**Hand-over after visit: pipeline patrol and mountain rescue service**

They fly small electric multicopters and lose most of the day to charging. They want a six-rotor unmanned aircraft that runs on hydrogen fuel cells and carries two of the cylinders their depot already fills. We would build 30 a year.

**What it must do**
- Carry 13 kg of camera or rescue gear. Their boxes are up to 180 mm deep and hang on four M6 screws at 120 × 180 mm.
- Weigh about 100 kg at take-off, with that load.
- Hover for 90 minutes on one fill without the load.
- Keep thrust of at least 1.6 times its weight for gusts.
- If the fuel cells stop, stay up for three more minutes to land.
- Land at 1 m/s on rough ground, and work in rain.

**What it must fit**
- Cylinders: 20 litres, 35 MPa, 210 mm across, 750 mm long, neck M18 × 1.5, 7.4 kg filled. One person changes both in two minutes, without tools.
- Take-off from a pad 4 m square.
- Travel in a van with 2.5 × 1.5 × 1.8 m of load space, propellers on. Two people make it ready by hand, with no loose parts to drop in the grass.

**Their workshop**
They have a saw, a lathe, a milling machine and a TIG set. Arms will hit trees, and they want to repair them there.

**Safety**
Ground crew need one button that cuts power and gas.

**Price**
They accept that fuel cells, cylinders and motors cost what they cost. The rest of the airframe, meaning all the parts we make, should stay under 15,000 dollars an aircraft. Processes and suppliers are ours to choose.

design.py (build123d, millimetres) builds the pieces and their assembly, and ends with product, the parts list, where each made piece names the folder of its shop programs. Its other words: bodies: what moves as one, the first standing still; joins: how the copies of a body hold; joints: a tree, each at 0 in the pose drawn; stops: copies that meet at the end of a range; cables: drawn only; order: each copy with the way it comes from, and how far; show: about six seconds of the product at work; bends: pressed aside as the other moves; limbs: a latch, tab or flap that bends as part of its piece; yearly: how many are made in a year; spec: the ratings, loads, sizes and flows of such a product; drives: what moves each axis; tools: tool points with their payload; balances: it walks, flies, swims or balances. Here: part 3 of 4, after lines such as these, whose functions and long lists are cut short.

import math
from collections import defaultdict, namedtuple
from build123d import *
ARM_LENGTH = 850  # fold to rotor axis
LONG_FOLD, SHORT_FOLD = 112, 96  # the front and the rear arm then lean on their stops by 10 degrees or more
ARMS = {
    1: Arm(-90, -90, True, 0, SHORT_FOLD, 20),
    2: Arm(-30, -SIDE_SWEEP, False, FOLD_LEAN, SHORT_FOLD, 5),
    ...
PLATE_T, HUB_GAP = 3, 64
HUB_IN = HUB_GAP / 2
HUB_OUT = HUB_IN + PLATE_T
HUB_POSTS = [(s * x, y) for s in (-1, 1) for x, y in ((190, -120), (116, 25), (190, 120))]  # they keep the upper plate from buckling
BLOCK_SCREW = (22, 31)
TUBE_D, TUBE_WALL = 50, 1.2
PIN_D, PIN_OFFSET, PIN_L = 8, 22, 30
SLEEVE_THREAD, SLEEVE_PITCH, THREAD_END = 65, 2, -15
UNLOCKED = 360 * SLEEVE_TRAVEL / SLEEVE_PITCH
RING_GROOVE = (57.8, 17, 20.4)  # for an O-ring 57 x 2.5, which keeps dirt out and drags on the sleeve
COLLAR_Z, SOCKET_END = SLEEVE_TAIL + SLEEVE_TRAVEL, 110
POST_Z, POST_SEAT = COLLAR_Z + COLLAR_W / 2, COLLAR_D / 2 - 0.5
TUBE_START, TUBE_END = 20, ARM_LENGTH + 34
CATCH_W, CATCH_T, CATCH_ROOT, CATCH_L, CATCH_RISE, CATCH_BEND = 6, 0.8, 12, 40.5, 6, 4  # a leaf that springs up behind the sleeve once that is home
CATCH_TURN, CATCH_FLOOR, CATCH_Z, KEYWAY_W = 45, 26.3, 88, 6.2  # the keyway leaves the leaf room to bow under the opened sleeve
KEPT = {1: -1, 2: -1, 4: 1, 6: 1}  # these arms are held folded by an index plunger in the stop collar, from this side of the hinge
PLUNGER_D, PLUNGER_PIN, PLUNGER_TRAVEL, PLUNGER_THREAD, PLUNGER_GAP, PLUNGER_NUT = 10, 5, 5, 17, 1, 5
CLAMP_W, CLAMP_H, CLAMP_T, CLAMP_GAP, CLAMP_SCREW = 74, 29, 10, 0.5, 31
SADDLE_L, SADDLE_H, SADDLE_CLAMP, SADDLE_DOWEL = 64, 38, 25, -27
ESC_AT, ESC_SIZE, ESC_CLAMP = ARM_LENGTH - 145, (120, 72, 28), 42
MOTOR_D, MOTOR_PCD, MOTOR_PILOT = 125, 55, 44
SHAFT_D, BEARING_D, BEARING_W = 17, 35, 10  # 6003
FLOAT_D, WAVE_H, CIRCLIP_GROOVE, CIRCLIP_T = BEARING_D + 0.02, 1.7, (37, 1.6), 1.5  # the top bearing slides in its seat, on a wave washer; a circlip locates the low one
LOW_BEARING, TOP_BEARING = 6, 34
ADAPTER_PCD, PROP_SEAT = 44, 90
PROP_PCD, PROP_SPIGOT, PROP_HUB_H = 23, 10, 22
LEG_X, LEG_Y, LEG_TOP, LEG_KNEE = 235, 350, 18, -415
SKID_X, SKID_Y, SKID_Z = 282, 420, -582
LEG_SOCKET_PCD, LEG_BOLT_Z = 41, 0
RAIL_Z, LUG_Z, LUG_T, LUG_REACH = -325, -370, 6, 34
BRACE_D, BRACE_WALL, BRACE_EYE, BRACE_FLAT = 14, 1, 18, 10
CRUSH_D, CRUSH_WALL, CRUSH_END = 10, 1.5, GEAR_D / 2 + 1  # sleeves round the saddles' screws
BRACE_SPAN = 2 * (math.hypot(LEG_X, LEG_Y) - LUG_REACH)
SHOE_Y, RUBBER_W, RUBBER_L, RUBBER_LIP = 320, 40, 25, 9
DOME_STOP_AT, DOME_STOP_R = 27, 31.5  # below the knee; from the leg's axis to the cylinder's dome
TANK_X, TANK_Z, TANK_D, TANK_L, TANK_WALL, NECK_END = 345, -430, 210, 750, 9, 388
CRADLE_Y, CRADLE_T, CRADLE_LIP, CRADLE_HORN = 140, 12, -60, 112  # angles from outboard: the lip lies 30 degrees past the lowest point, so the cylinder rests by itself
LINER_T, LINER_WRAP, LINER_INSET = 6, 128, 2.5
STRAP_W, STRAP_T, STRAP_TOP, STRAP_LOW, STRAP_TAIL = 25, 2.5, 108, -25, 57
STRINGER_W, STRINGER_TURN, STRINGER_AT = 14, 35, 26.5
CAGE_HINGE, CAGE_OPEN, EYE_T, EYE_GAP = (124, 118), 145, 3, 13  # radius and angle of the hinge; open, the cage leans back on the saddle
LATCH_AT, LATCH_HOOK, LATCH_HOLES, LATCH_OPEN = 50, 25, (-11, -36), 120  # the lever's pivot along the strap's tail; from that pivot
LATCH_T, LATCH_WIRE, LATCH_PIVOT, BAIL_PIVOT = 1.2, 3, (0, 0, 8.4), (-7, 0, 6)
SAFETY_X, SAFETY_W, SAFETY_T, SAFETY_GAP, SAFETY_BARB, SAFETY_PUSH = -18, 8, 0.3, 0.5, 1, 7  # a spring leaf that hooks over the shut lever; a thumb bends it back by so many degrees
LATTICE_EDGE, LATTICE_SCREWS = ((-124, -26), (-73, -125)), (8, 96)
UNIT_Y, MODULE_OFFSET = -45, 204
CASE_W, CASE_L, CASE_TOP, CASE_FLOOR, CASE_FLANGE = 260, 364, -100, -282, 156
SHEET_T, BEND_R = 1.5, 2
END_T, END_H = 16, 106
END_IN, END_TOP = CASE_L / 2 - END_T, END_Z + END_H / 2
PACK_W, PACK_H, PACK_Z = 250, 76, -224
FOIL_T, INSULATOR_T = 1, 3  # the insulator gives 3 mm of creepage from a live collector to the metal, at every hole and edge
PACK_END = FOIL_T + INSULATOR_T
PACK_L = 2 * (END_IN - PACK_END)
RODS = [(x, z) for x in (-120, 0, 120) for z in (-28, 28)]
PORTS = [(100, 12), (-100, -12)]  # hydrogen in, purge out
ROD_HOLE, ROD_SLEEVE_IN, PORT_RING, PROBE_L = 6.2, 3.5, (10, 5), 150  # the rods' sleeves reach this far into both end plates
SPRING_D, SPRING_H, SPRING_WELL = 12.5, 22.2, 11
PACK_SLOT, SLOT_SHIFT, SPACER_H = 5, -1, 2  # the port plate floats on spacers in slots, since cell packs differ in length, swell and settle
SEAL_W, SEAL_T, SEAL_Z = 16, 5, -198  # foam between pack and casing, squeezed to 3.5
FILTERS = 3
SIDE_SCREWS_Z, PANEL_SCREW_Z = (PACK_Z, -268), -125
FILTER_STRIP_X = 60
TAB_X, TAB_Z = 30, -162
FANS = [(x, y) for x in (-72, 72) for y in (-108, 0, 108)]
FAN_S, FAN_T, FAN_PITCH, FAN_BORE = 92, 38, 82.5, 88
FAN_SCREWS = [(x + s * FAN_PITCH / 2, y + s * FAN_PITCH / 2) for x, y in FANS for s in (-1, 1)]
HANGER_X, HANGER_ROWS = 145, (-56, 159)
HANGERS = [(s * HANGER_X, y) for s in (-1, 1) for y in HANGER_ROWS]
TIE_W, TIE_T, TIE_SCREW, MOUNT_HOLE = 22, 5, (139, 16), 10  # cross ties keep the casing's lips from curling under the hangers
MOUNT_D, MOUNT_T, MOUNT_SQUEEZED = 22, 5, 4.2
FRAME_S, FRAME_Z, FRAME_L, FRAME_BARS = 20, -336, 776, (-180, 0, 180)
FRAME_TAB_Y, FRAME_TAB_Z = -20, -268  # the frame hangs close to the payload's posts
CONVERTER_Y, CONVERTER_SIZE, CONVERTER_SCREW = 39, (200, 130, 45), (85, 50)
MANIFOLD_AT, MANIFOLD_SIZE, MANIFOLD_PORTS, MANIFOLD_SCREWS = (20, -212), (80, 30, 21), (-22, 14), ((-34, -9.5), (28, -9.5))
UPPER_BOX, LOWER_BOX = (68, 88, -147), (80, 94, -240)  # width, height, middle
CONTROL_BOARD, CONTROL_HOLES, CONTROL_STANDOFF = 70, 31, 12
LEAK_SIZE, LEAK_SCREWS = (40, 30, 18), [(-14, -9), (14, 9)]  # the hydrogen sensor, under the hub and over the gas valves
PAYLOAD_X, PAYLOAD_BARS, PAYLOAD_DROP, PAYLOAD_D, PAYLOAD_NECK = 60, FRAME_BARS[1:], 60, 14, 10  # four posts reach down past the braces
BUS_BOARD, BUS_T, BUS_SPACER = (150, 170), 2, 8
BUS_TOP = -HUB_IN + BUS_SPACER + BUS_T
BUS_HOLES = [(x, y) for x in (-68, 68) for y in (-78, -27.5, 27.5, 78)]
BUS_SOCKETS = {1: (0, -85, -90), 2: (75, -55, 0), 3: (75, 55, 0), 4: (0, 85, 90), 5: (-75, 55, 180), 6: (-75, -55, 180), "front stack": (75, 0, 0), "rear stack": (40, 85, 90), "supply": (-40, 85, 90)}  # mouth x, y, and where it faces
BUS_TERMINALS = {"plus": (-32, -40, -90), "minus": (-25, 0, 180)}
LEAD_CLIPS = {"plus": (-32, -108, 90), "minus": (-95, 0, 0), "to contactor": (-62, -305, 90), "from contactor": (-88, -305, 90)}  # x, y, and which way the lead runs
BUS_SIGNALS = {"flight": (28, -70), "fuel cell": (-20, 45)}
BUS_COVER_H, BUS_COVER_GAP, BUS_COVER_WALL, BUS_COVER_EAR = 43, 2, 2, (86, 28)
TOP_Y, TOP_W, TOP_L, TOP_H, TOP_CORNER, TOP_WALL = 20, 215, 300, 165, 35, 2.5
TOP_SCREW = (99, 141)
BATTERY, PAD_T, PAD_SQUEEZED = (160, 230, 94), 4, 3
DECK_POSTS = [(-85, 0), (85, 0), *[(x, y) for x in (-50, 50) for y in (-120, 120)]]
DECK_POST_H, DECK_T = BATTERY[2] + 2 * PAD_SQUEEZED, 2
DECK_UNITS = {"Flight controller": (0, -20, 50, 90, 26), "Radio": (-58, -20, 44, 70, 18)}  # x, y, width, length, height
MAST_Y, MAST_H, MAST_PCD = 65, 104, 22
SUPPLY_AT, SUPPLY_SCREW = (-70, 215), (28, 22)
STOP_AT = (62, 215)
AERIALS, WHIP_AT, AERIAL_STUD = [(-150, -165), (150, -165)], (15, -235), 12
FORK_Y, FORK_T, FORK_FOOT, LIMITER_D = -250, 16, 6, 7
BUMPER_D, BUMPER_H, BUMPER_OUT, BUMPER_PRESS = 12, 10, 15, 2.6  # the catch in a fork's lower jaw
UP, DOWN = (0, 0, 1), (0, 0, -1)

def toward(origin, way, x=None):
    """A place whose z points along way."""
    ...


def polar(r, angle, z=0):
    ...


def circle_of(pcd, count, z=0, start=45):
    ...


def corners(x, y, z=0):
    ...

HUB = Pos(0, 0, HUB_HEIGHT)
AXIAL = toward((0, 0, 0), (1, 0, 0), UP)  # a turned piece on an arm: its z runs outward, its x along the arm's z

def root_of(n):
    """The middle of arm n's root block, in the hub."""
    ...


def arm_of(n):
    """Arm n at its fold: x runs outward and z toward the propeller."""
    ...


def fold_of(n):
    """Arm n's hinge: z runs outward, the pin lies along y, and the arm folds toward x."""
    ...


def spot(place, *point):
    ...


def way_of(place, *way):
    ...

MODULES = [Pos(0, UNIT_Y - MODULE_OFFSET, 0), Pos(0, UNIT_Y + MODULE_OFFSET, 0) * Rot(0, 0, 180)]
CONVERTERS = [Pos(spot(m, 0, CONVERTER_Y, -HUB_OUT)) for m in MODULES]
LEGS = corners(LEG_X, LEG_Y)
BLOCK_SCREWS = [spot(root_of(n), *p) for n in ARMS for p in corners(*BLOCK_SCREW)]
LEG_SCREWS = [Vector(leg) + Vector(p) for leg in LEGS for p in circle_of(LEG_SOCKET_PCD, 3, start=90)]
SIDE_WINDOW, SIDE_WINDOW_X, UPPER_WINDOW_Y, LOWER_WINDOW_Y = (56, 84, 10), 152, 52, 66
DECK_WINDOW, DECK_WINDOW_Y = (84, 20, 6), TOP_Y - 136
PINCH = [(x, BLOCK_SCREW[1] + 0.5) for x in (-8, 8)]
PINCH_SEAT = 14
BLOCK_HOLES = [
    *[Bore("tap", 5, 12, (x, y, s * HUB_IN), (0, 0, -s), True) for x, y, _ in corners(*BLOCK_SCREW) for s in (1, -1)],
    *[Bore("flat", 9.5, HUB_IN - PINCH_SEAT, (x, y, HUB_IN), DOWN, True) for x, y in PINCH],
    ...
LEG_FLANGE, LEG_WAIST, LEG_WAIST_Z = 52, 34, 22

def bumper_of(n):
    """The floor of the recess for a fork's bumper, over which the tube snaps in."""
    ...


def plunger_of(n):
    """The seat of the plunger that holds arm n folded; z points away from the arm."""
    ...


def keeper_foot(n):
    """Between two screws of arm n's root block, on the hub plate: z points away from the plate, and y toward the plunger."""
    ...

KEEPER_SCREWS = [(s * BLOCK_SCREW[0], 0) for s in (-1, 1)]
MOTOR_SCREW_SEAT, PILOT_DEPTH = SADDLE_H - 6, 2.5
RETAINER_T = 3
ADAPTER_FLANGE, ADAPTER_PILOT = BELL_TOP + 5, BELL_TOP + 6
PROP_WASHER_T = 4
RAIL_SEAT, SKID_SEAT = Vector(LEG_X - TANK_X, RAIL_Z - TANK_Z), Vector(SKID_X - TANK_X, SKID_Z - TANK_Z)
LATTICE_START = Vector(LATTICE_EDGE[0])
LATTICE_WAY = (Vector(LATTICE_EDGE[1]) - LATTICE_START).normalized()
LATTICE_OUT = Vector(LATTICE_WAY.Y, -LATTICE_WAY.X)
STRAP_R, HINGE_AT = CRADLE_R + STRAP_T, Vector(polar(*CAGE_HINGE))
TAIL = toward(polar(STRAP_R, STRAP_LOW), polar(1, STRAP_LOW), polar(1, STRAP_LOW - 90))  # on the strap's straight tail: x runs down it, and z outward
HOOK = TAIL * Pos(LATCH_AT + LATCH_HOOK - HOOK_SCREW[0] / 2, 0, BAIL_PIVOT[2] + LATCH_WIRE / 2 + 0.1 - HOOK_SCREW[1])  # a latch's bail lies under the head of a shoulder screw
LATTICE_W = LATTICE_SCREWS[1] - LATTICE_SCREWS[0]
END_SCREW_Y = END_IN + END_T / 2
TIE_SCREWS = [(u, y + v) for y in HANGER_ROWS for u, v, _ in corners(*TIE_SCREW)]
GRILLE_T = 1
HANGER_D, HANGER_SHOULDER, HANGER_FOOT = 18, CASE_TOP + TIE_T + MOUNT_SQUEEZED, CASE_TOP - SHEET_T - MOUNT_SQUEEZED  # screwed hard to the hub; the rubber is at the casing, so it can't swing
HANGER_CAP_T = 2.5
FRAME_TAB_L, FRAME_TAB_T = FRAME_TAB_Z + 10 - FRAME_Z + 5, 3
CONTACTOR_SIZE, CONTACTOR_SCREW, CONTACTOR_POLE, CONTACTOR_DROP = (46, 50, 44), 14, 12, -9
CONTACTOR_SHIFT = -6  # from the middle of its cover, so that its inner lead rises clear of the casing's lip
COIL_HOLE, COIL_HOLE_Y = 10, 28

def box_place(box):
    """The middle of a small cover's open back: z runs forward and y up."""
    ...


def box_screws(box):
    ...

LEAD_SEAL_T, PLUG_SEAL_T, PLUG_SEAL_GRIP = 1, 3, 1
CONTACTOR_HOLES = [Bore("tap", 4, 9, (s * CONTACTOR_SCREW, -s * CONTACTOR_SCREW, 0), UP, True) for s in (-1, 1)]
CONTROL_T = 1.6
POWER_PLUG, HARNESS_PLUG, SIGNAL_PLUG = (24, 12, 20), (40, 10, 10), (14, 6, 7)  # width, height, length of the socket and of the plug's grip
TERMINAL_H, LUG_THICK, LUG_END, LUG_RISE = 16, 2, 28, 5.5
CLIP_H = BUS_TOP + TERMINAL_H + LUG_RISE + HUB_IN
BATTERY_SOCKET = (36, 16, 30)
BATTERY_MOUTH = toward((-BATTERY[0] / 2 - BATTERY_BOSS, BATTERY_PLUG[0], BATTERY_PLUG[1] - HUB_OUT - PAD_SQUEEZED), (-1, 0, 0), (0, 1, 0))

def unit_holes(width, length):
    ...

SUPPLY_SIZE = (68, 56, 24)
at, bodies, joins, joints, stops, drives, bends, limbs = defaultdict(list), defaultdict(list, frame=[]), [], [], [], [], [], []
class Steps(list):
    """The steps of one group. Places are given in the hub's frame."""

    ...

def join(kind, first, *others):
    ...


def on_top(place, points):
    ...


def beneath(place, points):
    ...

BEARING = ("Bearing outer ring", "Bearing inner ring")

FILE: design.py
def build_motor(n):
    motor, arm, rotor, steps, bell = motor_of(n), f"arm {n}", f"rotor {n}", Steps(), Steps()
    base = steps.put("Motor base", motor, on=arm)
    low = steps.unit(BEARING, motor * Pos(0, 0, LOW_BEARING), (arm, rotor), way=DOWN)
    steps.put("Bore circlip", motor * Pos(0, 0, LOW_BEARING - CIRCLIP_GROOVE[1]), way=DOWN, on=arm)
    steps.put("Wave washer", motor * Pos(0, 0, TOP_BEARING - WAVE_H), on=arm)
    steps.put("Bearing spacer", motor * Pos(0, 0, LOW_BEARING + BEARING_W), on=rotor)
    top = steps.unit(BEARING, motor * Pos(0, 0, TOP_BEARING), (arm, rotor))
    stator = steps.put("Stator", motor, on=arm)
    turning = motor * Rot(0, 0, ARMS[n].blade)
    disc = bell.put("Motor bell", turning, on=rotor)
    shaft = bell.put("Motor shaft", turning, on=rotor)
    magnets = bell.put("Magnet ring", turning, way=DOWN, on=rotor)
    steps.group(f"bell {n}", bell, way_of(motor, *UP))
    steps.put("Shaft retainer", motor * Pos(0, 0, LOW_BEARING - RETAINER_T), way=DOWN, on=rotor)
    steps.put("Button screw M8x16", *beneath(motor, [(0, 0, LOW_BEARING - RETAINER_T)]), on=rotor)
    steps.put("Propeller adapter", turning, on=rotor)
    steps.put("Cap screw M5x14", *on_top(turning, circle_of(ADAPTER_PCD, 4, ADAPTER_FLANGE)), on=rotor)
    seat = motor * Pos(0, 0, -SADDLE_H)
    saddle = steps.put("Motor saddle", seat, way=DOWN, on=arm)
    steps.put("Cap screw M6x16", *beneath(seat, circle_of(MOTOR_PCD, 4, MOTOR_SCREW_SEAT)), on=arm)
    join("press", saddle, steps.put("Saddle dowel", seat * Pos(SADDLE_DOWEL, 0, TUBE_D / 2 - 4), way=DOWN, on=arm))
    join("press", base, low[0])
    join("press", shaft, disc, low[1], top[1])
    join("glue", base, stator)
    join("glue", disc, magnets)
    joints.append({"name": rotor, "type": "hinge", "on": arm, "moves": rotor, "at": (HUB * motor).position, "axis": way_of(motor, *UP)})
    drives.append({"joint": rotor, "by": [stator, magnets], "rated": 10, "peak": 20, "speed": 18000})
    return steps


def motor_of(n):
    return arm_of(n) * Pos(ARM_LENGTH, 0, SADDLE_H)


def parked(n):
    """Where a propeller stands for folding: along a side arm, and across the front and the rear one."""
    return (0 if ARMS[n].clock % 180 else 90) - ARMS[n].blade


def build_arm(n):
    arm, fold, body, steps, hinge = arm_of(n), fold_of(n), f"arm {n}", Steps(), Steps()
    upright, angle = ARMS[n].upright, ARMS[n].fold
    fixed = steps.put("Long fold stub" if angle == LONG_FOLD else "Short fold stub", fold)
    moving = hinge.put("Arm socket", fold, on=body)
    hinge.put("Sleeve O ring", fold * Pos(0, 0, sum(RING_GROOVE[1:]) / 2), travel=100, on=body)
    join("press", moving, hinge.put("Hinge bush", fold * toward((PIN_OFFSET, -7.5, 0), (0, 1, 0)), on=body))
    steps.group(f"socket {n}", hinge, way_of(fold, *UP))
    join("press", fixed, steps.put("Hinge pin", fold * toward((PIN_OFFSET, -PIN_L / 2, 0), (0, 1, 0))))
    sleeve = steps.put("Lock sleeve", fold, travel=150, on=f"sleeve {n}")
    leaf = fold * toward(polar(CATCH_FLOOR, CATCH_TURN, CATCH_Z), polar(1, CATCH_TURN), DOWN)
    catch = steps.put("Sleeve catch", leaf, travel=20, on=body)
    join("glue", moving, catch)
    limbs.append({"name": f"catch {n}", "of": catch, "box": [[CATCH_ROOT, -CATCH_W, -1], [CATCH_ROOT + CATCH_L + 1, CATCH_W, 6]],
                  "at": spot(HUB * leaf, CATCH_ROOT, 0, CATCH_T / 2), "axis": way_of(leaf, 0, 1, 0), "range": [0, CATCH_RISE]})
    collar = steps.put("Stop collar", arm * AXIAL * Pos(0, 0, COLLAR_Z) * Rot(0, 0, 180), on=body)
    pipe = steps.put("Arm tube", arm * AXIAL, travel=100, on=body)
    steps.put("Arm post", arm * toward((POST_Z, 0, -POST_SEAT), DOWN), on=body)
    join("glue", pipe, moving, steps.put("Tube plug", arm * AXIAL * Pos(0, 0, TUBE_END), on=body))
    join("press", pipe, steps.put("Arm grommet", arm * Pos(ESC_AT, 0, 0), on=body))
    steps.group(f"motor {n}", build_motor(n), way_of(arm, *UP))
    near, far = (toward((0, 0, 0), (s, 0, 0), (0, 1, 0)) for s in (1, -1))  # a clamp half on the motor's side of the tube, and on the other
    steps.put("Clamp half", *[arm * Pos(ARM_LENGTH + s * SADDLE_CLAMP, 0, 0) * far for s in (-1, 1)], way=(0, 1, 0), on=body)
    steps.put("Cap screw M5x40", *beneath(arm * Pos(ARM_LENGTH, 0, 0), corners(SADDLE_CLAMP, CLAMP_SCREW, -CLAMP_H)), on=body)
    steps.put("Clamp half", *[arm * Pos(ESC_AT + s * ESC_CLAMP, 0, 0) * side for side in (near, far) for s in (-1, 1)], way=(0, 1, 0), on=body)
    steps.put("Speed controller", arm * Pos(ESC_AT, 0, CLAMP_H), on=body)
    steps.put("Cap screw M5x65", *beneath(arm * Pos(ESC_AT, 0, 0), corners(ESC_CLAMP, CLAMP_SCREW, -CLAMP_H)), travel=90, on=body)
    root = root_of(n)
    block = steps.put("Rising root block" if upright else "Level root block", root, way=way_of(root.inverse() * arm, -1, 0, 0), travel=80)
    steps.put("Cap screw M6x12", root * toward(BLOCK_HOLES[-1].at, (0, -1, 0)))
    steps.put("Cap screw M5x25", *on_top(root, [(x, y, PINCH_SEAT) for x, y in PINCH]))
    join("clamp", block, fixed)
    join("press", fixed, steps.put("Stub grommet", fold, way=DOWN, travel=20))
    # The sleeve rides on the arm and screws onto the stub; it holds the arm out. Folded, arms 3 and 5 snap into the forks, and each of the others takes a plunger
    joints.append({"name": f"fold {n}", "type": "hinge", "on": "frame", "moves": body, "at": spot(HUB * fold, PIN_OFFSET, 0, 0), "axis": way_of(fold, 0, 1, 0), "range": [0, angle],
                   "after": {f"catch {n}": CATCH_RISE, f"lock {n}": UNLOCKED, f"rotor {n}": parked(n), **({f"plunger {n}": PLUNGER_TRAVEL} if n in KEPT else {})}, "holds_by": [sleeve, fixed]})
    joints.append({"name": f"lock {n}", "type": "screw", "on": body, "moves": f"sleeve {n}", "at": (HUB * fold).position, "axis": way_of(fold, *UP), "pitch": SLEEVE_PITCH, "range": [0, UNLOCKED], "after": {f"catch {n}": CATCH_RISE}})
    stops.extend([{"joint": f"fold {n}", "at": end, "between": [moving, fixed]} for end in (0, angle)])
    stops.extend([{"joint": f"lock {n}", "at": 0, "between": [sleeve, moving]}, {"joint": f"lock {n}", "at": UNLOCKED, "between": [sleeve, collar]}])
    return steps


KEEPERS = {1: "Front keeper", 2: "Right keeper", 4: "Rear keeper", 6: "Left keeper"}


def build_keeper(steps, n):
    seat, foot, bracket = plunger_of(n), keeper_foot(n), Steps()
    bracket.put(KEEPERS[n], Location())
    bracket.put("Compression limiter", *on_top(foot, KEEPER_SCREWS), way=DOWN, travel=20)
    bracket.unit(("Plunger body", "Plunger pin"), seat, (None, f"plunger {n}"))
    bracket.put("Plunger nut", seat * Pos(0, 0, -PLUNGER_THREAD), way=DOWN, travel=20)
    steps.group(f"keeper {n}", bracket, way_of(foot, *UP))
    steps.put("Button screw M5x16", *on_top(foot * Pos(0, 0, FORK_FOOT), KEEPER_SCREWS))
    joints.append({"name": f"plunger {n}", "type": "slide", "on": "frame", "moves": f"plunger {n}", "at": (HUB * seat).position, "axis": way_of(seat, *UP), "range": [0, PLUNGER_TRAVEL]})


def mouth_of(key):
    x, y, facing = BUS_SOCKETS[key]
    return toward((x, y, BUS_TOP + POWER_PLUG[1] / 2), polar(1, facing), polar(1, facing + 90))


def lug_of(pole):
    x, y, facing = BUS_TERMINALS[pole]
    return Pos(x, y, BUS_TOP + TERMINAL_H) * Rot(0, 0, facing)


def signal_of(key):
    return Pos(*BUS_SIGNALS[key], BUS_TOP + SIGNAL_PLUG[2])


def build_bus():
    steps = Steps()
    board = steps.put("Distribution board", Pos(0, 0, BUS_TOP - BUS_T))
    for name, places, way in (("Power socket", map(mouth_of, BUS_SOCKETS), (0, 1, 0)), ("Signal socket", map(signal_of, BUS_SIGNALS), UP), ("Power terminal", [Pos(x, y, BUS_TOP) for x, y, _ in BUS_TERMINALS.values()], UP)):
        join("solder", board, *steps.put(name, *places, way=way))
    return steps


def plug_in(steps, name, places, into):
    for place, seat in zip(places, into):
        join("press", seat, steps.put(name, place, travel=25))


def copies_of(name):
    return [f"{name}-{k + 1}" for k in range(len(at[name]))]


def build_upper_plate():
    steps = Steps()
    plate = steps.put("Upper plate", Pos(0, 0, HUB_IN))
    join("press", plate, *steps.put("Clinch nut", *beneath(Pos(0, TOP_Y, HUB_IN), corners(*TOP_SCREW)), travel=10))
    join("press", plate, steps.put("Side edging", Pos(-SIDE_WINDOW_X, -UPPER_WINDOW_Y, HUB_IN), travel=20), steps.put("Deck edging", Pos(0, DECK_WINDOW_Y, HUB_IN), travel=20))
    steps.put("Stub aerial", *on_top(Pos(0, 0, HUB_OUT), AERIALS))
    steps.put("Whip aerial", Pos(*WHIP_AT, HUB_OUT))
    steps.put("Lock nut M6", *beneath(Pos(0, 0, HUB_IN), [*AERIALS, WHIP_AT]))
    steps.put("Low voltage supply", toward((*SUPPLY_AT, HUB_IN), DOWN, (1, 0, 0)))
    steps.put("Button screw M4x10", *on_top(Pos(*SUPPLY_AT, HUB_OUT), corners(*SUPPLY_SCREW)))
    steps.put("Stop button", Pos(*STOP_AT, HUB_OUT))
    steps.put("Stop contacts", Pos(*STOP_AT, HUB_IN), way=DOWN)
    steps.put("Deck standoff", *[Pos(x, TOP_Y + y, HUB_OUT) * Rot(0, 0, 0 if y else 90) for x, y in DECK_POSTS])
    steps.put("Button screw M4x10", *beneath(Pos(0, TOP_Y, HUB_IN), DECK_POSTS))
    return steps


DECK = Pos(0, TOP_Y, HUB_OUT + DECK_POST_H)
ROOF = Pos(0, TOP_Y + MAST_Y, HUB_OUT + TOP_H)

def build_top(steps):
    join("glue", "Upper plate-1", steps.put("Battery pad", Pos(0, TOP_Y, HUB_OUT), travel=120))
    battery = steps.put("Battery", Pos(0, TOP_Y, HUB_OUT + PAD_SQUEEZED), travel=120)
    deck, cover = Steps(), Steps()
    plate = deck.put("Deck", DECK)
    for name, (x, y, width, length, _) in DECK_UNITS.items():
        deck.put(name, DECK * Pos(x, y, DECK_T))
        deck.put("Button screw M3x6", *beneath(DECK * Pos(x, y, 0), [h.at for h in unit_holes(width, length)]))
    join("glue", plate, deck.put("Battery pad", DECK * Pos(0, 0, -PAD_T), way=DOWN))
    steps.group("deck", deck, UP)
    steps.put("Button screw M4x10", *on_top(DECK * Pos(0, 0, DECK_T), DECK_POSTS))
    cover.put("Top cover", Pos(0, TOP_Y, HUB_OUT))
    foot = cover.put("Mast foot", ROOF)
    join("press", foot, cover.put("Mast grommet", ROOF, travel=30))
    cover.put("Button screw M3x8", *beneath(ROOF, circle_of(MAST_PCD, 3, -3)))
    join("glue", cover.put("Mast", ROOF), foot, cover.put("Satellite antenna", ROOF * Pos(0, 0, MAST_H)))
    steps.group("cover", cover, UP, 180)
    steps.put("Button screw M4x10", *on_top(Pos(0, TOP_Y, HUB_OUT + 4), corners(*TOP_SCREW)))
    plug_in(steps, "Battery plug", [BATTERY_PLUG_PLACE], [battery])


BATTERY_PLUG_PLACE = Pos(0, TOP_Y, HUB_OUT + PAD_SQUEEZED) * BATTERY_MOUTH
STACK_ENDS = {s: toward((0, s * END_IN, PACK_Z), (0, s, 0), (-s, 0, 0)) for s in (-1, 1)}  # blind end, port end
STACK_LUG = toward((-TAB_X, TAB_Z - PACK_Z, -PACK_END), DOWN, (0, 1, 0))
GAS_VALVES = [toward((x, CASE_L / 2, PACK_Z + z), (0, 1, 0), (x, 0, 0)) for x, z in PORTS]
MANIFOLD = MODULES[1] * toward((-CASE_W / 2, *MANIFOLD_AT), (-1, 0, 0), (0, -1, 0))
CONTACTOR = MODULES[0] * box_place(UPPER_BOX) * Pos(CONTACTOR_SHIFT, CONTACTOR_DROP, 0)
CONTROLLER = MODULES[0] * box_place(LOWER_BOX) * Pos(0, 0, CONTROL_STANDOFF - SHEET_T + CONTROL_T) * Rot(0, 180, 0)
HARNESS = CONTROLLER * Pos(0, 0, CONTROL_T + HARNESS_PLUG[2])
ROD_L, ROD_SLEEVE_L = 383, 2 * (END_IN + ROD_SLEEVE_IN)


def manifold_port(k, side):
    return MANIFOLD * toward((MANIFOLD_PORTS[k], side * MANIFOLD_SIZE[1] / 2, MANIFOLD_SIZE[2] / 2), (0, side, 0), (1, 0, 0))


SENSOR = MANIFOLD * toward((MANIFOLD_SIZE[0] / 2, 0, MANIFOLD_SIZE[2] / 2), (1, 0, 0), (0, 1, 0))
RELIEF = MANIFOLD * toward((-MANIFOLD_SIZE[0] / 2, 0, MANIFOLD_SIZE[2] / 2), (-1, 0, 0), (0, 1, 0))
LEAK_SENSOR = toward((0, UNIT_Y, -HUB_OUT), DOWN, (1, 0, 0))


def probe_of(module):
    """Its lead leaves to the left."""
    return toward(spot(module * STACK_ENDS[1], 0, 0, END_T), way_of(module, 0, 1, 0), (-1, 0, 0))


def on_wall(module, side, out, y, z, inward=False):
    """A place on a casing's side wall, so far outside it."""
    return module * toward((side * (CASE_W / 2 + out), y, z), (-side if inward else side, 0, 0))


def build_stack(module):
    steps, blind, port = Steps(), module * STACK_ENDS[-1], module * STACK_ENDS[1]
    steps.put("Blind plate", blind)
    for x, z in RODS:
        rod = steps.put("Tie rod", port * Pos(x, z, ROD_L - CASE_L + END_T + 1))
        join("press", rod, steps.put("Rod sleeve", port * Pos(x, z, ROD_SLEEVE_IN - ROD_SLEEVE_L), travel=ROD_L))  # it is shrunk on
    steps.put("Stack insulator", blind * Pos(0, 0, -INSULATOR_T), way=DOWN, travel=ROD_L)
    steps.put("Current collector", blind * Pos(0, 0, -PACK_END), way=DOWN, travel=ROD_L)
    steps.put("Port O ring", *on_top(blind, [(x, z, -PACK_END / 2) for x, z in PORTS]), way=DOWN)
    pack = steps.put("Cell pack", module * Pos(0, 0, PACK_Z), way=(0, 1, 0), travel=ROD_L)
    steps.put("Current collector", port * Pos(0, 0, -PACK_END))
    steps.put("Stack insulator", port * Pos(0, 0, -INSULATOR_T))
    steps.put("Port O ring", *on_top(port, [(-x, z, -PACK_END / 2) for x, z in PORTS]))
    steps.put("Port plate", port)
    for name, height in (("Disc springs", 0), ("Washer M5", SPRING_H), ("Lock nut M5", SPRING_H + 1)):
        steps.put(name, *on_top(port, [(x, z, END_T - SPRING_WELL + height) for x, z in RODS]))
    steps.put("Gas valve", *[module * valve for valve in GAS_VALVES])
    steps.put("Temperature probe", probe_of(module), travel=PROBE_L + 20)
    join("glue", pack, *steps.put("Plenum seal", *[module * toward((s * PACK_W / 2, 0, SEAL_Z), (s, 0, 0), (0, 1, 0)) for s in (-1, 1)]))
    for k in range(FILTERS):
        steps.put("Air filter", module * Pos(0, (k + 0.5) * PACK_L / FILTERS - PACK_L / 2, PACK_Z + PACK_H / 2))
    steps.put("Filter strip", *[module * Pos(s * FILTER_STRIP_X, 0, END_TOP) * Rot(0, 0, 90) for s in (-1, 1)])
    steps.put("Slot spacer", *on_top(module, [(s * FILTER_STRIP_X, END_SCREW_Y, END_TOP) for s in (-1, 1)]), travel=20)
    steps.put("Button screw M5x12", *on_top(module, [(x, y, END_TOP + (SPACER_H if y > 0 else SHEET_T)) for x, y, _ in corners(FILTER_STRIP_X, END_SCREW_Y)]))
    for end in (blind, port):
        lug = steps.put("Cable lug", end * STACK_LUG, travel=20)
        steps.put("Button screw M6x12", end * STACK_LUG * Pos(0, 0, LUG_THICK), travel=30)
        steps.put("Lock nut M6", end * STACK_LUG * Pos(0, 0, -FOIL_T) * Rot(180, 0, 0))
        join("press", lug, steps.put("Terminal boot", end * STACK_LUG, way=(1, 0, 0)))
    return steps


def build_wing():
    steps, upper, lower = Steps(), MODULES[0] * box_place(UPPER_BOX), MODULES[0] * box_place(LOWER_BOX)
    bracket = steps.put("Wing bracket", MODULES[0])
    join("press", bracket, *steps.put("Board standoff", *on_top(lower, corners(CONTROL_HOLES, CONTROL_HOLES, -SHEET_T)), way=DOWN))
    join("press", bracket, steps.put("Panel grommet", upper * Pos(CONTACTOR_SHIFT, COIL_HOLE_Y, 0), travel=20))
    board = Steps()
    bare = board.put("Controller board", CONTROLLER)
    header = board.put("Harness socket", HARNESS)
    join("solder", bare, header)
    steps.group("controller", board, way_of(lower, *UP))
    steps.put("Button screw M3x6", *beneath(CONTROLLER, corners(CONTROL_HOLES, CONTROL_HOLES)))
    plug_in(steps, "Harness plug", [HARNESS], [header])
    join("glue", bracket, steps.put("Plug seal", lower * Pos(0, 0, -SHEET_T - PLUG_SEAL_T), way=DOWN, travel=20))
    return steps


def build_module(k):
    module, steps, front = MODULES[k], Steps(), k == 0
    casing = steps.put("Casing", module)
    walls = [(s, FRAME_TAB_Y, FRAME_TAB_Z) for s in (-1, 1)]
    walls += [] if front else [(-1, MANIFOLD_AT[0] - u, MANIFOLD_AT[1] + v) for u, v in MANIFOLD_SCREWS]
    join("press", casing, *steps.put("Clinch nut", *on_top(module * Pos(0, 0, CASE_FLOOR + SHEET_T), FAN_SCREWS), *[on_wall(module, s, -SHEET_T, y, z, True) for s, y, z in walls], travel=10))
    for x, y in FANS:
        steps.unit(("Fan frame", "Fan rotor"), module * Pos(x, y, CASE_FLOOR - FAN_T), way=DOWN)
    steps.put("Fan grille", module * Pos(0, 0, CASE_FLOOR - FAN_T - GRILLE_T), way=DOWN)
    steps.put("Button screw M4x45", *beneath(module * Pos(0, 0, CASE_FLOOR - FAN_T - GRILLE_T), FAN_SCREWS))
    steps.group(f"stack {k + 1}", build_stack(module), UP, 200)
    steps.put("End panel", module, way=(0, -1, 0))
    if front:
        steps.group("wing", build_wing(), (-1, 0, 0))
    for s in (-1, 1):
        sheets = SHEET_T * (2 if front and s < 0 else 1)
        steps.put("Slot spacer", *[on_wall(module, s, -SHEET_T, END_SCREW_Y, z) for z in SIDE_SCREWS_Z], travel=20)
        steps.put("Button screw M5x12", *[on_wall(module, s, out, y, z) for out, y in ((sheets, -END_SCREW_Y), (SPACER_H - SHEET_T, END_SCREW_Y)) for z in SIDE_SCREWS_Z])
        steps.put("Button screw M4x12", on_wall(module, s, sheets, -END_SCREW_Y, PANEL_SCREW_Z))
        steps.put("Lock nut M4", on_wall(module, s, -SHEET_T, -END_SCREW_Y, PANEL_SCREW_Z, True))
    steps.put("Cross tie", *[module * Pos(0, y, CASE_TOP) for y in HANGER_ROWS])
    steps.put("Button screw M4x8", *beneath(module * Pos(0, 0, CASE_TOP - SHEET_T), TIE_SCREWS), travel=20)
    steps.put("Mount ring", *on_top(module * Pos(0, 0, CASE_TOP + TIE_T), HANGERS))
    steps.put("Hanger", *on_top(module, HANGERS))
    steps.put("Mount ring", *on_top(module * Pos(0, 0, CASE_TOP - SHEET_T - MOUNT_T), HANGERS), way=DOWN, travel=20)
    steps.put("Hanger cap", *beneath(module * Pos(0, 0, HANGER_FOOT), HANGERS), travel=20)
    steps.put("Button screw M5x12", *beneath(module * Pos(0, 0, HANGER_FOOT - HANGER_CAP_T), HANGERS), travel=20)
    if front:
        steps.put("Contactor", CONTACTOR)
        steps.put("Button screw M4x8", *beneath(CONTACTOR * Pos(0, 0, -SHEET_T), [h.at for h in CONTACTOR_HOLES]))
        upper, lid = module * box_place(UPPER_BOX), Steps()
        join("glue", lid.put("Contactor cover", upper), lid.put("Lead seal", upper * toward((CONTACTOR_SHIFT, UPPER_BOX[1] / 2, 0), (0, 1, 0), (-1, 0, 0))))
        steps.group("contactor cover", lid, way_of(upper, *UP))
        steps.put("Controller cover", module * box_place(LOWER_BOX))
        for box in (UPPER_BOX, LOWER_BOX):
            steps.put("Tapping screw", *beneath(module * box_place(box) * Pos(0, 0, -SHEET_T), box_screws(box)))
    else:
        block = Steps()
        block.put("Manifold", MANIFOLD)
        block.put("Hose fitting", *[manifold_port(j, 1) for j in (0, 1)], travel=20)
        block.put("Check coupling", *[manifold_port(j, -1) for j in (0, 1)], travel=20)
        block.put("Relief valve", RELIEF, travel=20)
        steps.group("manifold", block, way_of(MANIFOLD, *UP))
        steps.put("Cap screw M4x25", *on_top(MANIFOLD * Pos(0, 0, MANIFOLD_SIZE[2]), MANIFOLD_SCREWS))
    return steps


def build_frame():
    steps, middle = Steps(), Pos(0, UNIT_Y, FRAME_Z)
    right = steps.put("Frame rail", middle * Rot(0, 0, -90) * Pos(0, (CASE_W - FRAME_S) / 2, 0))
    across = [*steps.put("Frame end", *[middle * Rot(0, 0, a) * Pos(0, (FRAME_L - FRAME_S) / 2, 0) for a in (0, 180)]), *steps.put("Frame bar", *[middle * Pos(0, y, 0) for y in FRAME_BARS])]
    for bar, y in zip(across[-len(PAYLOAD_BARS):], PAYLOAD_BARS):
        join("weld", bar, *steps.put("Payload post", *[middle * Pos(s * PAYLOAD_X, y, -FRAME_S / 2) for s in (-1, 1)], way=DOWN))
    left = steps.put("Frame rail", middle * Rot(0, 0, 90) * Pos(0, (CASE_W - FRAME_S) / 2, 0))
    for rail, s in ((right, 1), (left, -1)):  # TIG
        tabs = [toward((s * CASE_W / 2, spot(m, 0, FRAME_TAB_Y, 0).Y, FRAME_TAB_Z + 10 - FRAME_TAB_L / 2), (s, 0, 0), UP) for m in MODULES]
        join("weld", rail, *across, *steps.put("Frame tab", *tabs))
    return steps


SIDES = [Rot(0, 0, 0), Rot(0, 0, 180)]
CRADLE = toward((TANK_X, 0, TANK_Z), (0, -1, 0), (1, 0, 0))
TANKS = [toward((s * TANK_X, 0, TANK_Z), (0, 1, 0), (-s, 0, 0)) for s in (1, -1)]
DIAGONAL = math.degrees(math.atan2(LEG_Y, LEG_X))


def dome_stop_of(s):
    """On the sloping part of a right leg, facing the middle of the cylinder's dome."""
    knee = Vector(LEG_X, s * LEG_Y, LEG_KNEE)
    down = (Vector(SKID_X, s * SKID_Y, SKID_Z) - knee).normalized()
    return toward(knee + down * DOME_STOP_AT, down, (knee - Vector(TANK_X, s * (TANK_L - TANK_D) / 2, TANK_Z)).cross(down))


def build_gear(side):
    steps, cradle = Steps(), side * CRADLE
    loop = steps.put("Skid loop", side)
    rail = steps.put("Cradle rail", side * toward((LEG_X, 0, RAIL_Z), (0, 1, 0), (1, 0, 0)), way=(0, -1, 0), travel=370)
    join("weld", loop, rail, *steps.put("Brace lug", *[side * Pos(LEG_X, s * LEG_Y, LUG_Z) * Rot(0, 0, 180 + s * DIAGONAL) for s in (-1, 1)], way=(1, 0, 0)))  # TIG
    for pipe, seat in ((rail, RAIL_SEAT), (loop, SKID_SEAT)):
        join("weld", pipe, *steps.put("Crush sleeve", *[cradle * toward((seat.X, seat.Y, s * CRADLE_Y), (1, 0, 0)) for s in (-1, 1)], way=DOWN, travel=40))
    for s in (-1, 1):
        band = cradle * Pos(0, 0, s * CRADLE_Y)
        saddle = steps.put("Tank saddle", band, way=(1, 0, 0))
        join("glue", saddle, steps.put("Tank liner", band * Rot(0, 0, CRADLE_LIP - LINER_INSET - LINER_WRAP), way=polar(-1, LINER_WRAP / 2), travel=150))
    steps.put("Cap screw M6x35", *[cradle * toward((seat.X - CRUSH_END, seat.Y, s * CRADLE_Y), (-1, 0, 0)) for seat in (RAIL_SEAT, SKID_SEAT) for s in (-1, 1)])
    lattice = cradle * toward(LATTICE_START + LATTICE_WAY * (sum(LATTICE_SCREWS) / 2), LATTICE_OUT, UP)
    steps.put("Cradle lattice", lattice, travel=20)
    steps.put("Button screw M4x8", *on_top(lattice, corners(CRADLE_Y, LATTICE_W / 2, 2)))
    join("glue", loop, *steps.put("Skid shoe", *[side * toward((SKID_X, s * SHOE_Y, SKID_Z), (0, -1, 0), (1, 0, 0)) for s in (-1, 1)], way=(0, -1, 0)))
    join("glue", loop, *steps.put("Dome stop", *[side * dome_stop_of(s) for s in (-1, 1)], way=(0, -1, 0)))
    return steps


def build_brace(steps, s):
    """One of the two tubes that cross under the power unit: s = 1 lies on the lugs, -1 hangs under them."""
    along, rise, brace = polar(1, -s * DIAGONAL), s * (LUG_T + BRACE_FLAT) / 2, Steps()
    place = toward((0, 0, LUG_Z + rise), along, UP)
    pipe = brace.put("Brace tube", place)
    join("glue", pipe, *brace.put("Brace end", *[place * Rot(turn, 0, 0) * Pos(0, 0, -BRACE_SPAN / 2) for turn in (0, 180)], way=DOWN))  # the glue sets once the brace is bolted on, so that it finds its length
    steps.group(f"brace {'over' if s > 0 else 'under'}", brace, DOWN, **({"path": [way_of(place, 0, 24, 0), (0, 0, -60)]} if s > 0 else {}))
    eyes, low = [Vector(along) * (e * BRACE_SPAN / 2) for e in (-1, 1)], LUG_Z - LUG_T / 2 - BRACE_FLAT * (s < 0)
    steps.put("Cap screw M6x25", *beneath(Pos(0, 0, low), eyes))
    for eye in eyes:
        steps.put("Lock nut M6", Pos(0, 0, low + LUG_T + BRACE_FLAT) * Pos(eye), path=[(0, 0, 15), (0, math.copysign(180, eye.Y), 0)])


LATCH = ("Latch base", "Latch lever", "Latch bail", "Latch safety")
BAIL_OPEN, OVER_CENTRE = 140, -0.15  # to pass its dead centre, a latch draws the cage this many degrees further into the foam


def build_latch(cage, band, number, on):
    """Gives how lever and bail stand when open. The safety leaf is pushed back, and the lever goes over its dead centre."""
    place, lever, bail, safety = band * TAIL * Pos(LATCH_AT, 0, 0), f"lever {number}", f"bail {number}", f"safety {number}"
    parts = cage.unit(LATCH, place, (on, lever, bail, safety))
    for x, way in zip(LATCH_HOLES, (1, -1)):
        cage.put("Lock nut M4", place * Pos(x, 0, LATCH_T), way=(way, 0, 0), travel=25, on=on)
    cage.put("Button screw M4x10", *beneath(place * Pos(0, 0, -STRAP_T), [(x, 0) for x in LATCH_HOLES]), on=on)
    across = way_of(place, 0, 1, 0)
    joints.append({"name": safety, "type": "hinge", "on": on, "moves": safety, "at": spot(HUB * place, SAFETY_X - SAFETY_T / 2, 0, LATCH_T), "axis": -across, "range": [0, SAFETY_PUSH], "flexes": parts[3]})
    joints.append({"name": lever, "type": "hinge", "on": on, "moves": lever, "at": spot(HUB * place, *LATCH_PIVOT), "axis": across, "range": [0, LATCH_OPEN], "after": {safety: SAFETY_PUSH, bail: BAIL_OPEN}, "holds_by": [parts[3], parts[1]]})
    joints.append({"name": bail, "type": "hinge", "on": lever, "moves": bail, "at": spot(HUB * place, *BAIL_PIVOT), "axis": -across, "slack": True, "after": {on: OVER_CENTRE}})
    return {lever: LATCH_OPEN, bail: BAIL_OPEN}


def build_tank(steps, k):
    tank, cradle, body, bottle, cage = TANKS[k], SIDES[k] * CRADLE, f"cage {k + 1}", Steps(), Steps()
    bands, numbers, mouth = [cradle * Pos(0, 0, s * CRADLE_Y) for s in (-1, 1)], (2 * k + 1, 2 * k + 2), way_of(cradle, *polar(1, CRADLE_LIP + 90))
    shell = bottle.put("Cylinder", tank)
    bottle.put("Cylinder valve", tank * Pos(0, 0, NECK_END))
    steps.group(f"cylinder {k + 1}", bottle, mouth, 250)
    join("clamp", shell, *[f"Tank liner-{number}" for number in numbers])
    straps = cage.put("Tank strap", *bands, way=(1, 0, 0), on=body)
    for stringer in cage.put("Strap stringer", cradle * toward(polar(STRAP_R, STRINGER_TURN), polar(1, STRINGER_TURN), UP), cradle * TAIL * toward((STRINGER_AT, 0, -STRAP_T), DOWN, (0, 1, 0)), on=body):
        join("weld", stringer, *straps)  # TIG
    for strap, band in zip(straps, bands):
        join("weld", strap, *cage.put("Strap eye", *[band * Pos(0, 0, s * (EYE_GAP + EYE_T) / 2) for s in (-1, 1)], way=polar(1, STRAP_TOP), on=body))
    for strap, band in zip(straps, bands):
        join("glue", strap, cage.put("Tank liner", band * Rot(0, 0, STRAP_LOW + LINER_INSET), way=polar(-1, LINER_WRAP / 2), travel=150, on=body))
    first, second = [build_latch(cage, band, number, body) for band, number in zip(bands, numbers)]
    steps.group(f"straps {k + 1}", cage, mouth, 200)
    pins = [band * Pos(HINGE_AT) * toward((0, 0, -s * (EYE_GAP / 2 + EYE_T)), (0, 0, s)) for band, s in zip(bands, (-1, 1))]
    steps.put("Hinge screw", *pins, travel=40)
    steps.put("Lock nut M5", *[pin * Rot(180, 0, 0) for pin in pins], travel=20)
    hooks = steps.put("Hook screw", *[band * HOOK for band in bands], travel=30)
    joints.append({"name": body, "type": "hinge", "on": "frame", "moves": body, "at": spot(HUB * cradle, *HINGE_AT), "axis": way_of(cradle, *UP), "range": [OVER_CENTRE, CAGE_OPEN],
                   "after": {**first, **second}, "holds_by": [f"Latch bail-{numbers[0]}", hooks[0]]})
    stops.append({"joint": body, "at": CAGE_OPEN, "between": [straps[0], f"Tank saddle-{numbers[0]}"]})


def build_aircraft():
    steps, flat_hub = Steps(), Location()
    plate = steps.put("Lower plate", Pos(0, 0, -HUB_OUT))
    join("press", plate, steps.put("Side edging", Pos(-SIDE_WINDOW_X, LOWER_WINDOW_Y, -HUB_OUT), travel=20), *steps.put("Clinch nut", *beneath(Pos(0, 0, -HUB_OUT), corners(*BUS_COVER_EAR)), travel=10))
    feet = [spot(root_of(n), -BLOCK_SCREW[0], s * BLOCK_SCREW[1], HUB_OUT) for n in (2, 6) for s in (-1, 1)]
    shared = [*feet, *[spot(keeper_foot(n), *p) for n in KEPT for p in KEEPER_SCREWS]]  # these screws hold a fork or a keeper too
    for n in ARMS:
        steps.group(f"arm {n}", build_arm(n), UP)
        steps.put("Button screw M5x12", *beneath(root_of(n), [p for p in corners(*BLOCK_SCREW, -HUB_OUT) if spot(root_of(n), *p) not in shared]))
    posts = [*LEG_SCREWS, *map(Vector, HUB_POSTS)]
    steps.put("Leg socket", *on_top(flat_hub, LEGS))
    steps.put("Hub standoff", *on_top(Pos(0, 0, -HUB_IN), HUB_POSTS))
    steps.put("Button screw M5x12", *beneath(Pos(0, 0, -HUB_OUT), posts))
    steps.put("Cable clip", *[Pos(x, y, -HUB_IN) * Rot(0, 0, turn) for x, y, turn in LEAD_CLIPS.values()])
    steps.put("Button screw M4x10", *beneath(Pos(0, 0, -HUB_OUT), [clip[:2] for clip in LEAD_CLIPS.values()]))
    steps.put("Bus standoff", *on_top(Pos(0, 0, -HUB_IN), BUS_HOLES))
    steps.put("Button screw M4x20", *beneath(Pos(0, 0, -HUB_OUT), BUS_HOLES))
    for place in CONVERTERS:
        steps.put("Converter", place, way=DOWN)
        steps.put("Button screw M5x12", *on_top(place, corners(*CONVERTER_SCREW, PLATE_T)))
    steps.put("Leak sensor", LEAK_SENSOR)
    steps.put("Button screw M4x10", *on_top(Pos(0, UNIT_Y, -HUB_IN), LEAK_SCREWS))
    for k, module in enumerate(MODULES):
        steps.group(f"module {k + 1}", build_module(k), DOWN, path=[(0, 0, -3), way_of(module, 0, -CASE_L - 60, 0)])
        steps.put("Button screw M5x12", *on_top(module * Pos(0, 0, -HUB_IN), HANGERS))
    steps.group("bus", build_bus(), UP)
    steps.put("Lock nut M4", *on_top(Pos(0, 0, BUS_TOP), BUS_HOLES))
    plug_in(steps, "Power plug", map(mouth_of, BUS_SOCKETS), copies_of("Power socket"))
    plug_in(steps, "Signal plug", map(signal_of, BUS_SIGNALS), copies_of("Signal socket"))
    steps.put("Cable lug", *map(lug_of, BUS_TERMINALS))
    steps.put("Button screw M6x12", *[lug_of(pole) * Pos(0, 0, LUG_THICK) for pole in BUS_TERMINALS])
    steps.put("Bus cover", Pos(0, 0, -HUB_IN))
    steps.put("Button screw M4x10", *on_top(Pos(0, 0, 4 - HUB_IN), corners(*BUS_COVER_EAR)))
    steps.group("upper plate", build_upper_plate(), UP)
    steps.put("Button screw M5x12", *on_top(Pos(0, 0, HUB_OUT), [p for p in [*BLOCK_SCREWS, *posts] if p + Vector(0, 0, HUB_OUT) not in shared]))
    for name, n in (("Right fork", 3), ("Left fork", 5)):
        holder, recess = steps.put(name, flat_hub), bumper_of(n)
        bumper = steps.put("Fork bumper", recess, path=[way_of(recess, 0, 0, BUMPER_H + 6), way_of(recess, 60, 0, 0)])
        join("glue", holder, bumper)
        bends.append([bumper, f"Arm tube-{n}"])
    steps.put("Compression limiter", *on_top(flat_hub, feet), travel=20)
    steps.put("Button screw M5x16", *on_top(Pos(0, 0, FORK_FOOT), feet))
    for n in KEPT:
        build_keeper(steps, n)
    build_top(steps)
    steps.put("Pressure sensor", SENSOR)
    steps.group("payload frame", build_frame(), DOWN)
    steps.put("Button screw M4x8", *[on_wall(m, s, FRAME_TAB_T, FRAME_TAB_Y, FRAME_TAB_Z) for m in MODULES for s in (-1, 1)])
    for k, side in enumerate(SIDES):
        steps.group(f"gear {k + 1}", build_gear(side), DOWN)
        for s in (-1, 1):
            steps.put("Cap screw M6x45", side * toward((LEG_X + LEG_WAIST / 2, s * LEG_Y, LEG_BOLT_Z), (1, 0, 0)), path=[way_of(side, 48, 0, 0), way_of(side, 0, 150 * s, 0)])
            steps.put("Lock nut M6", side * toward((LEG_X - LEG_WAIST / 2, s * LEG_Y, LEG_BOLT_Z), (-1, 0, 0)), path=[way_of(side, -25, 0, 0), way_of(side, 0, 150 * s, 0)])
    for s in (1, -1):
        build_brace(steps, s)
    for k in (0, 1):
        build_tank(steps, k)
    for n, arm in ARMS.items():
        hub, rotor = motor_of(n) * Rot(0, 0, arm.blade) * Pos(0, 0, PROP_SEAT + PROP_HUB_H / 2), f"rotor {n}"
        steps.put("Anticlockwise propeller" if arm.upright else "Clockwise propeller", hub * Rot(0 if arm.upright else 180, 0, 0), way=UP if arm.upright else DOWN, on=rotor)
        steps.put("Propeller washer", hub * Pos(0, 0, PROP_HUB_H / 2), on=rotor)
        steps.put("Cap screw M5x35", *on_top(hub, circle_of(PROP_PCD, 4, PROP_HUB_H / 2 + PROP_WASHER_T, 0)), on=rotor)
    return steps


order = build_aircraft()

# ---------------------------------------------------------------- cables and hoses
# Rails
#   Stacks: 2 x 95 V (140 V open), 84 A, each by two 16 mm2 leads to its fused converter.
#   Bus: 89 V (101 V at most), on the distribution board. Motor and controller give 87% of what they draw, so it carries 139 A in hover, 166 A with the payload and 440 A at full thrust (84 V).
#     The two converters feed it with up to 87 A each; the 24-cell battery (360 A, with its own protection, thermistor and 350 A fuse) joins it through the contactor by 25 mm2 leads and gives the rest.
#   48 V, 2 x 8 A: from each converter's current-limited side output, for its own stack's fans only.
#   24 V, 5 A and two of 5.3 V, 5 A: from three separate converters in the low voltage supply. It has two inputs behind diodes: the bus, by a 4 A fuse on the board, and the battery's fused side output.
#   Start: the battery plug wakes the supply; the controller opens the gas and runs the fans, the converters bring the bus up gently, and a pulse closes the contactor. The motors are armed by radio.
#   The contactor latches and needs no current to stay shut. The controller can only close it, so a reset, a broken wire or a dead 24 V rail leaves the battery on the bus, and it alone hovers for four minutes.
# Loads
#   Motors 1 to 6: each on its own sensorless 100 A speed controller (three phases, 84 A peak), which lets its rotor coast above 104 V. Two 6 mm2 leads (72 A peak, behind an 80 A fuse on the board)
#     and a CAN cable are potted into it, and are threaded through tube and fold before their contacts snap into the plug. They cross the fold in one braided sleeve, and their waves in the tube draw them back.
#   Fans: a chain of six on each stack, 7.2 A, with its own speed line (full speed if that fails) and alarm line to the controller board.
#   Valves, 24 V, closed at rest: one in each cylinder, 0.3 A, and two on each stack, 0.15 A. Closing coil of the contactor: 24 V, a pulse of 0.5 A. All on the controller board.
#   Inputs of the controller board: each cylinder's pressure (the fuel gauge, sent to the pilot), the manifold's pressure, a probe in each stack and the hydrogen sensor over the valves.
#     Gas at the sensor, cylinders that empty faster than the current explains, or a hot stack shut the gas at the cylinders, and the motors stay on the battery.
#   Flight controller: both 5.3 V rails, with CAN to the distribution board; it feeds the satellite antenna and the radio, which has three aerials. The pilot's kill switch stops the motors and shuts the gas by CAN.
#     It reads the battery's charge from the bus voltage that the converters report, and calls for a landing once 0.71 kWh of the usable 0.86 is left. The currents of speed controllers and converters
#     only correct that voltage for sag: summed over an hour, an error of 1% in 166 A would come to 1.7 Ah of the battery's 12.
#   Stop button, for the ground crew: its break contact feeds all valves and the converters' enable line, and its make contact the contactor's opening coil, so that it takes both sources off the bus.
#     That core runs through the harness past the controller's plug. The button stays down, so the coil cuts itself off once the contactor is open.
#     The make contact gets its 24 V from the low voltage supply and from a converter in the battery, each behind a diode, so that either can open the contactor.
#   Bonding: a strap bridges one rubber mount of each casing, and a core in its lead earths each cylinder's valve; the coat is masked under their screws.
# The sockets of the bought units, the straps' eyelets, the braided sleeves and the ties that bundle the harness aren't drawn

cables = []
RED, BLACK, PALE = "#b3202a plastic", "black rubber", "#e6e1d6 plastic"


def lead(d, finish, *points, bodies_of=None):
    """A cable along a line of corners, each rounded to a little over three diameters."""
    line, through = [Vector(p) for p in points], []
    for k, p in enumerate(line):
        before = (p - line[k - 1]).normalized() if k else None
        after = (line[k + 1] - p).normalized() if k + 1 < len(line) else None
        body = bodies_of[k] if bodies_of else "frame"
        turn = math.radians(before.get_angle(after)) if 0 < k < len(line) - 1 else 0
        cut = 3.3 * d * math.tan(turn / 2)
        ends = [(p - before * cut, before), (p + after * cut, after)] if cut > 0.5 else [(p, after if k == 0 else before)]
        through += [[body, spot(HUB, *q), way] for q, way in ends]
    cables.append({"d": d, "finish": finish, "through": through})


def wire_arm(n):
    arm, mouth, body = arm_of(n), mouth_of(n), f"arm {n}"
    back = POWER_PLUG[2]
    for d, finish, side, high, rise in ((5.5, RED, -1, -1.5, -2), (5.5, BLACK, 1, -1.5, -2), (3, BLACK, 0, 4.5, 4)):
        y = 3.1 * side * (1 if ARMS[n].upright else -1)
        in_hub = [spot(mouth, 7 * side, 0, back), spot(mouth, 7 * side, 0, back + 32), spot(arm, -150, y, high), spot(arm, -26, y, high)]
        slack = [spot(arm, 110 + 56 * k, y, high + 13 * (-1) ** k) for k in range(10)]  # the fold draws 43 mm out of the tube
        in_arm = [spot(arm, 40, y, high), *slack, spot(arm, ESC_AT + rise - 45, y, high), spot(arm, ESC_AT + rise, y, high), spot(arm, ESC_AT + rise, y, CLAMP_H)]
        lead(d, finish, *in_hub, *in_arm, bodies_of=["frame"] * len(in_hub) + [body] * len(in_arm))
    for y, finish in ((-5, RED), (0, BLACK), (5, "#d8b21e plastic")):
        lead(4.5, finish, spot(arm, ESC_AT + ESC_SIZE[0] / 2, y, SADDLE_H + 5.5), spot(motor_of(n), -51, y, 5.5), bodies_of=[body] * 2)

def wire_sources():
    lugs = {pole: spot(lug_of(pole), LUG_END, 0, LUG_RISE) for pole in BUS_TERMINALS}
    plus, minus = (spot(BATTERY_PLUG_PLACE, s * 8, 0, BATTERY_SOCKET[2]) for s in (-1, 1))
    poles = [spot(CONTACTOR, s * CONTACTOR_POLE, CONTACTOR_SIZE[1] / 2 + 14, CONTACTOR_SIZE[2] / 2) for s in (-1, 1)]
    out, back, z = LEAD_CLIPS["to contactor"][0], LEAD_CLIPS["from contactor"][0], CLIP_H - HUB_IN
    lead(9, BLACK, minus, (-172, minus.Y, minus.Z), (-175, -80, 172), (-219, -118, 165), (-218, -98, z), (-118, 0, z), lugs["minus"])  # it arches over the hub's left shoulder, so that the plug can be drawn
    lead(9, RED, plus, (-160, plus.Y, plus.Z), (-160, -66, 16), (out, -200, 16), (out, -265, z), (out, -398, z), (-275, -410, 6), (poles[0].X, poles[0].Y, -70), poles[0])
    lead(9, RED, poles[1], (poles[1].X, poles[1].Y, -78), (-238, -394, -10), (back, -386, z), (back, -200, z), (lugs["plus"].X, -130, z), lugs["plus"])
    side, face = spot(BATTERY_PLUG_PLACE, 0, 0, BATTERY_SOCKET[2]), SUPPLY_AT[0] - SUPPLY_SIZE[0] / 2
    lead(4, BLACK, side, (-146, side.Y, side.Z), (-146, side.Y, 28), (-132, 195, 28), (face, 195, 28))
    coil = spot(BATTERY_PLUG_PLACE, 0, 5, BATTERY_SOCKET[2])  # the battery's own 24 V, for the stop button's make contact
    lead(3, BLACK, coil, (-141, coil.Y, coil.Z), (-141, coil.Y, 28), (-127, 178, 28), (STOP_AT[0], 178, 28), (STOP_AT[0], STOP_AT[1] - 18, 28))
    level = -56  # of the converters' terminals
    for module in MODULES:
        for s, finish in ((-1, RED), (1, BLACK)):
            lug = spot(STACK_ENDS[s] * STACK_LUG, LUG_END, 0, LUG_RISE)
            rise = [(lug.X, lug.Y, level)] if s < 0 else [(lug.X, lug.Y, lug.Z + 10), (lug.X, lug.Y - 28, CASE_TOP + 4), (lug.X, lug.Y - 28, level)]  # round the cross tie
            lead(7, finish, *[spot(module, *p) for p in (lug, *rise, (lug.X, CONVERTER_Y + s * CONVERTER_SIZE[1] / 2, level))])
        x, y = HANGERS[0]
        lead(2.5, "#5f9a3a plastic", *[spot(module, *p) for p in ((x + HANGER_D / 2, y, -60), (x + 40, y, -60), (x + 40, y, CASE_TOP + TIE_T))])
    x, front, rear = CONVERTER_SIZE[0] / 2, CONVERTERS[0].position.Y, CONVERTERS[1].position.Y
    for d, k, out, low in ((7, -1, 228, -290), (3.5, 0, 218, -170), (7, 1, 208, -230)):  # the front converter's leads hang in a service loop, and come back inboard of the open cage
        end, y = spot(mouth_of("front stack"), -7.5 * k, 0, POWER_PLUG[2]), front - 25 + 28 * k
        lead(d, PALE, (x, y, level), (150, y, level), (out, y, -125), (out, y, low), (178, -170, low + 30), (178, end.Y - 30, -100), (out + 12, end.Y, -70), (out + 12, end.Y, end.Z), end)
        end, y = spot(mouth_of("rear stack"), -7.5 * k, 0, POWER_PLUG[2]), rear - 40 - 10 * k
        lead(d, PALE, (x, y, level), (232, y, level), (232, y, 12), (130, y, 12), (end.X + 40, 175 - 8 * k, 12), (end.X, 150, end.Z), end)
    for s, finish in ((-1, RED), (1, BLACK)):
        start = spot(mouth_of("supply"), 5 * s, 0, POWER_PLUG[2])
        lead(3, finish, start, start + Vector(0, 18, 0), (start.X - 10, 168, 18), (start.X - 10, SUPPLY_AT[1] - SUPPLY_SIZE[1] / 2, 18))
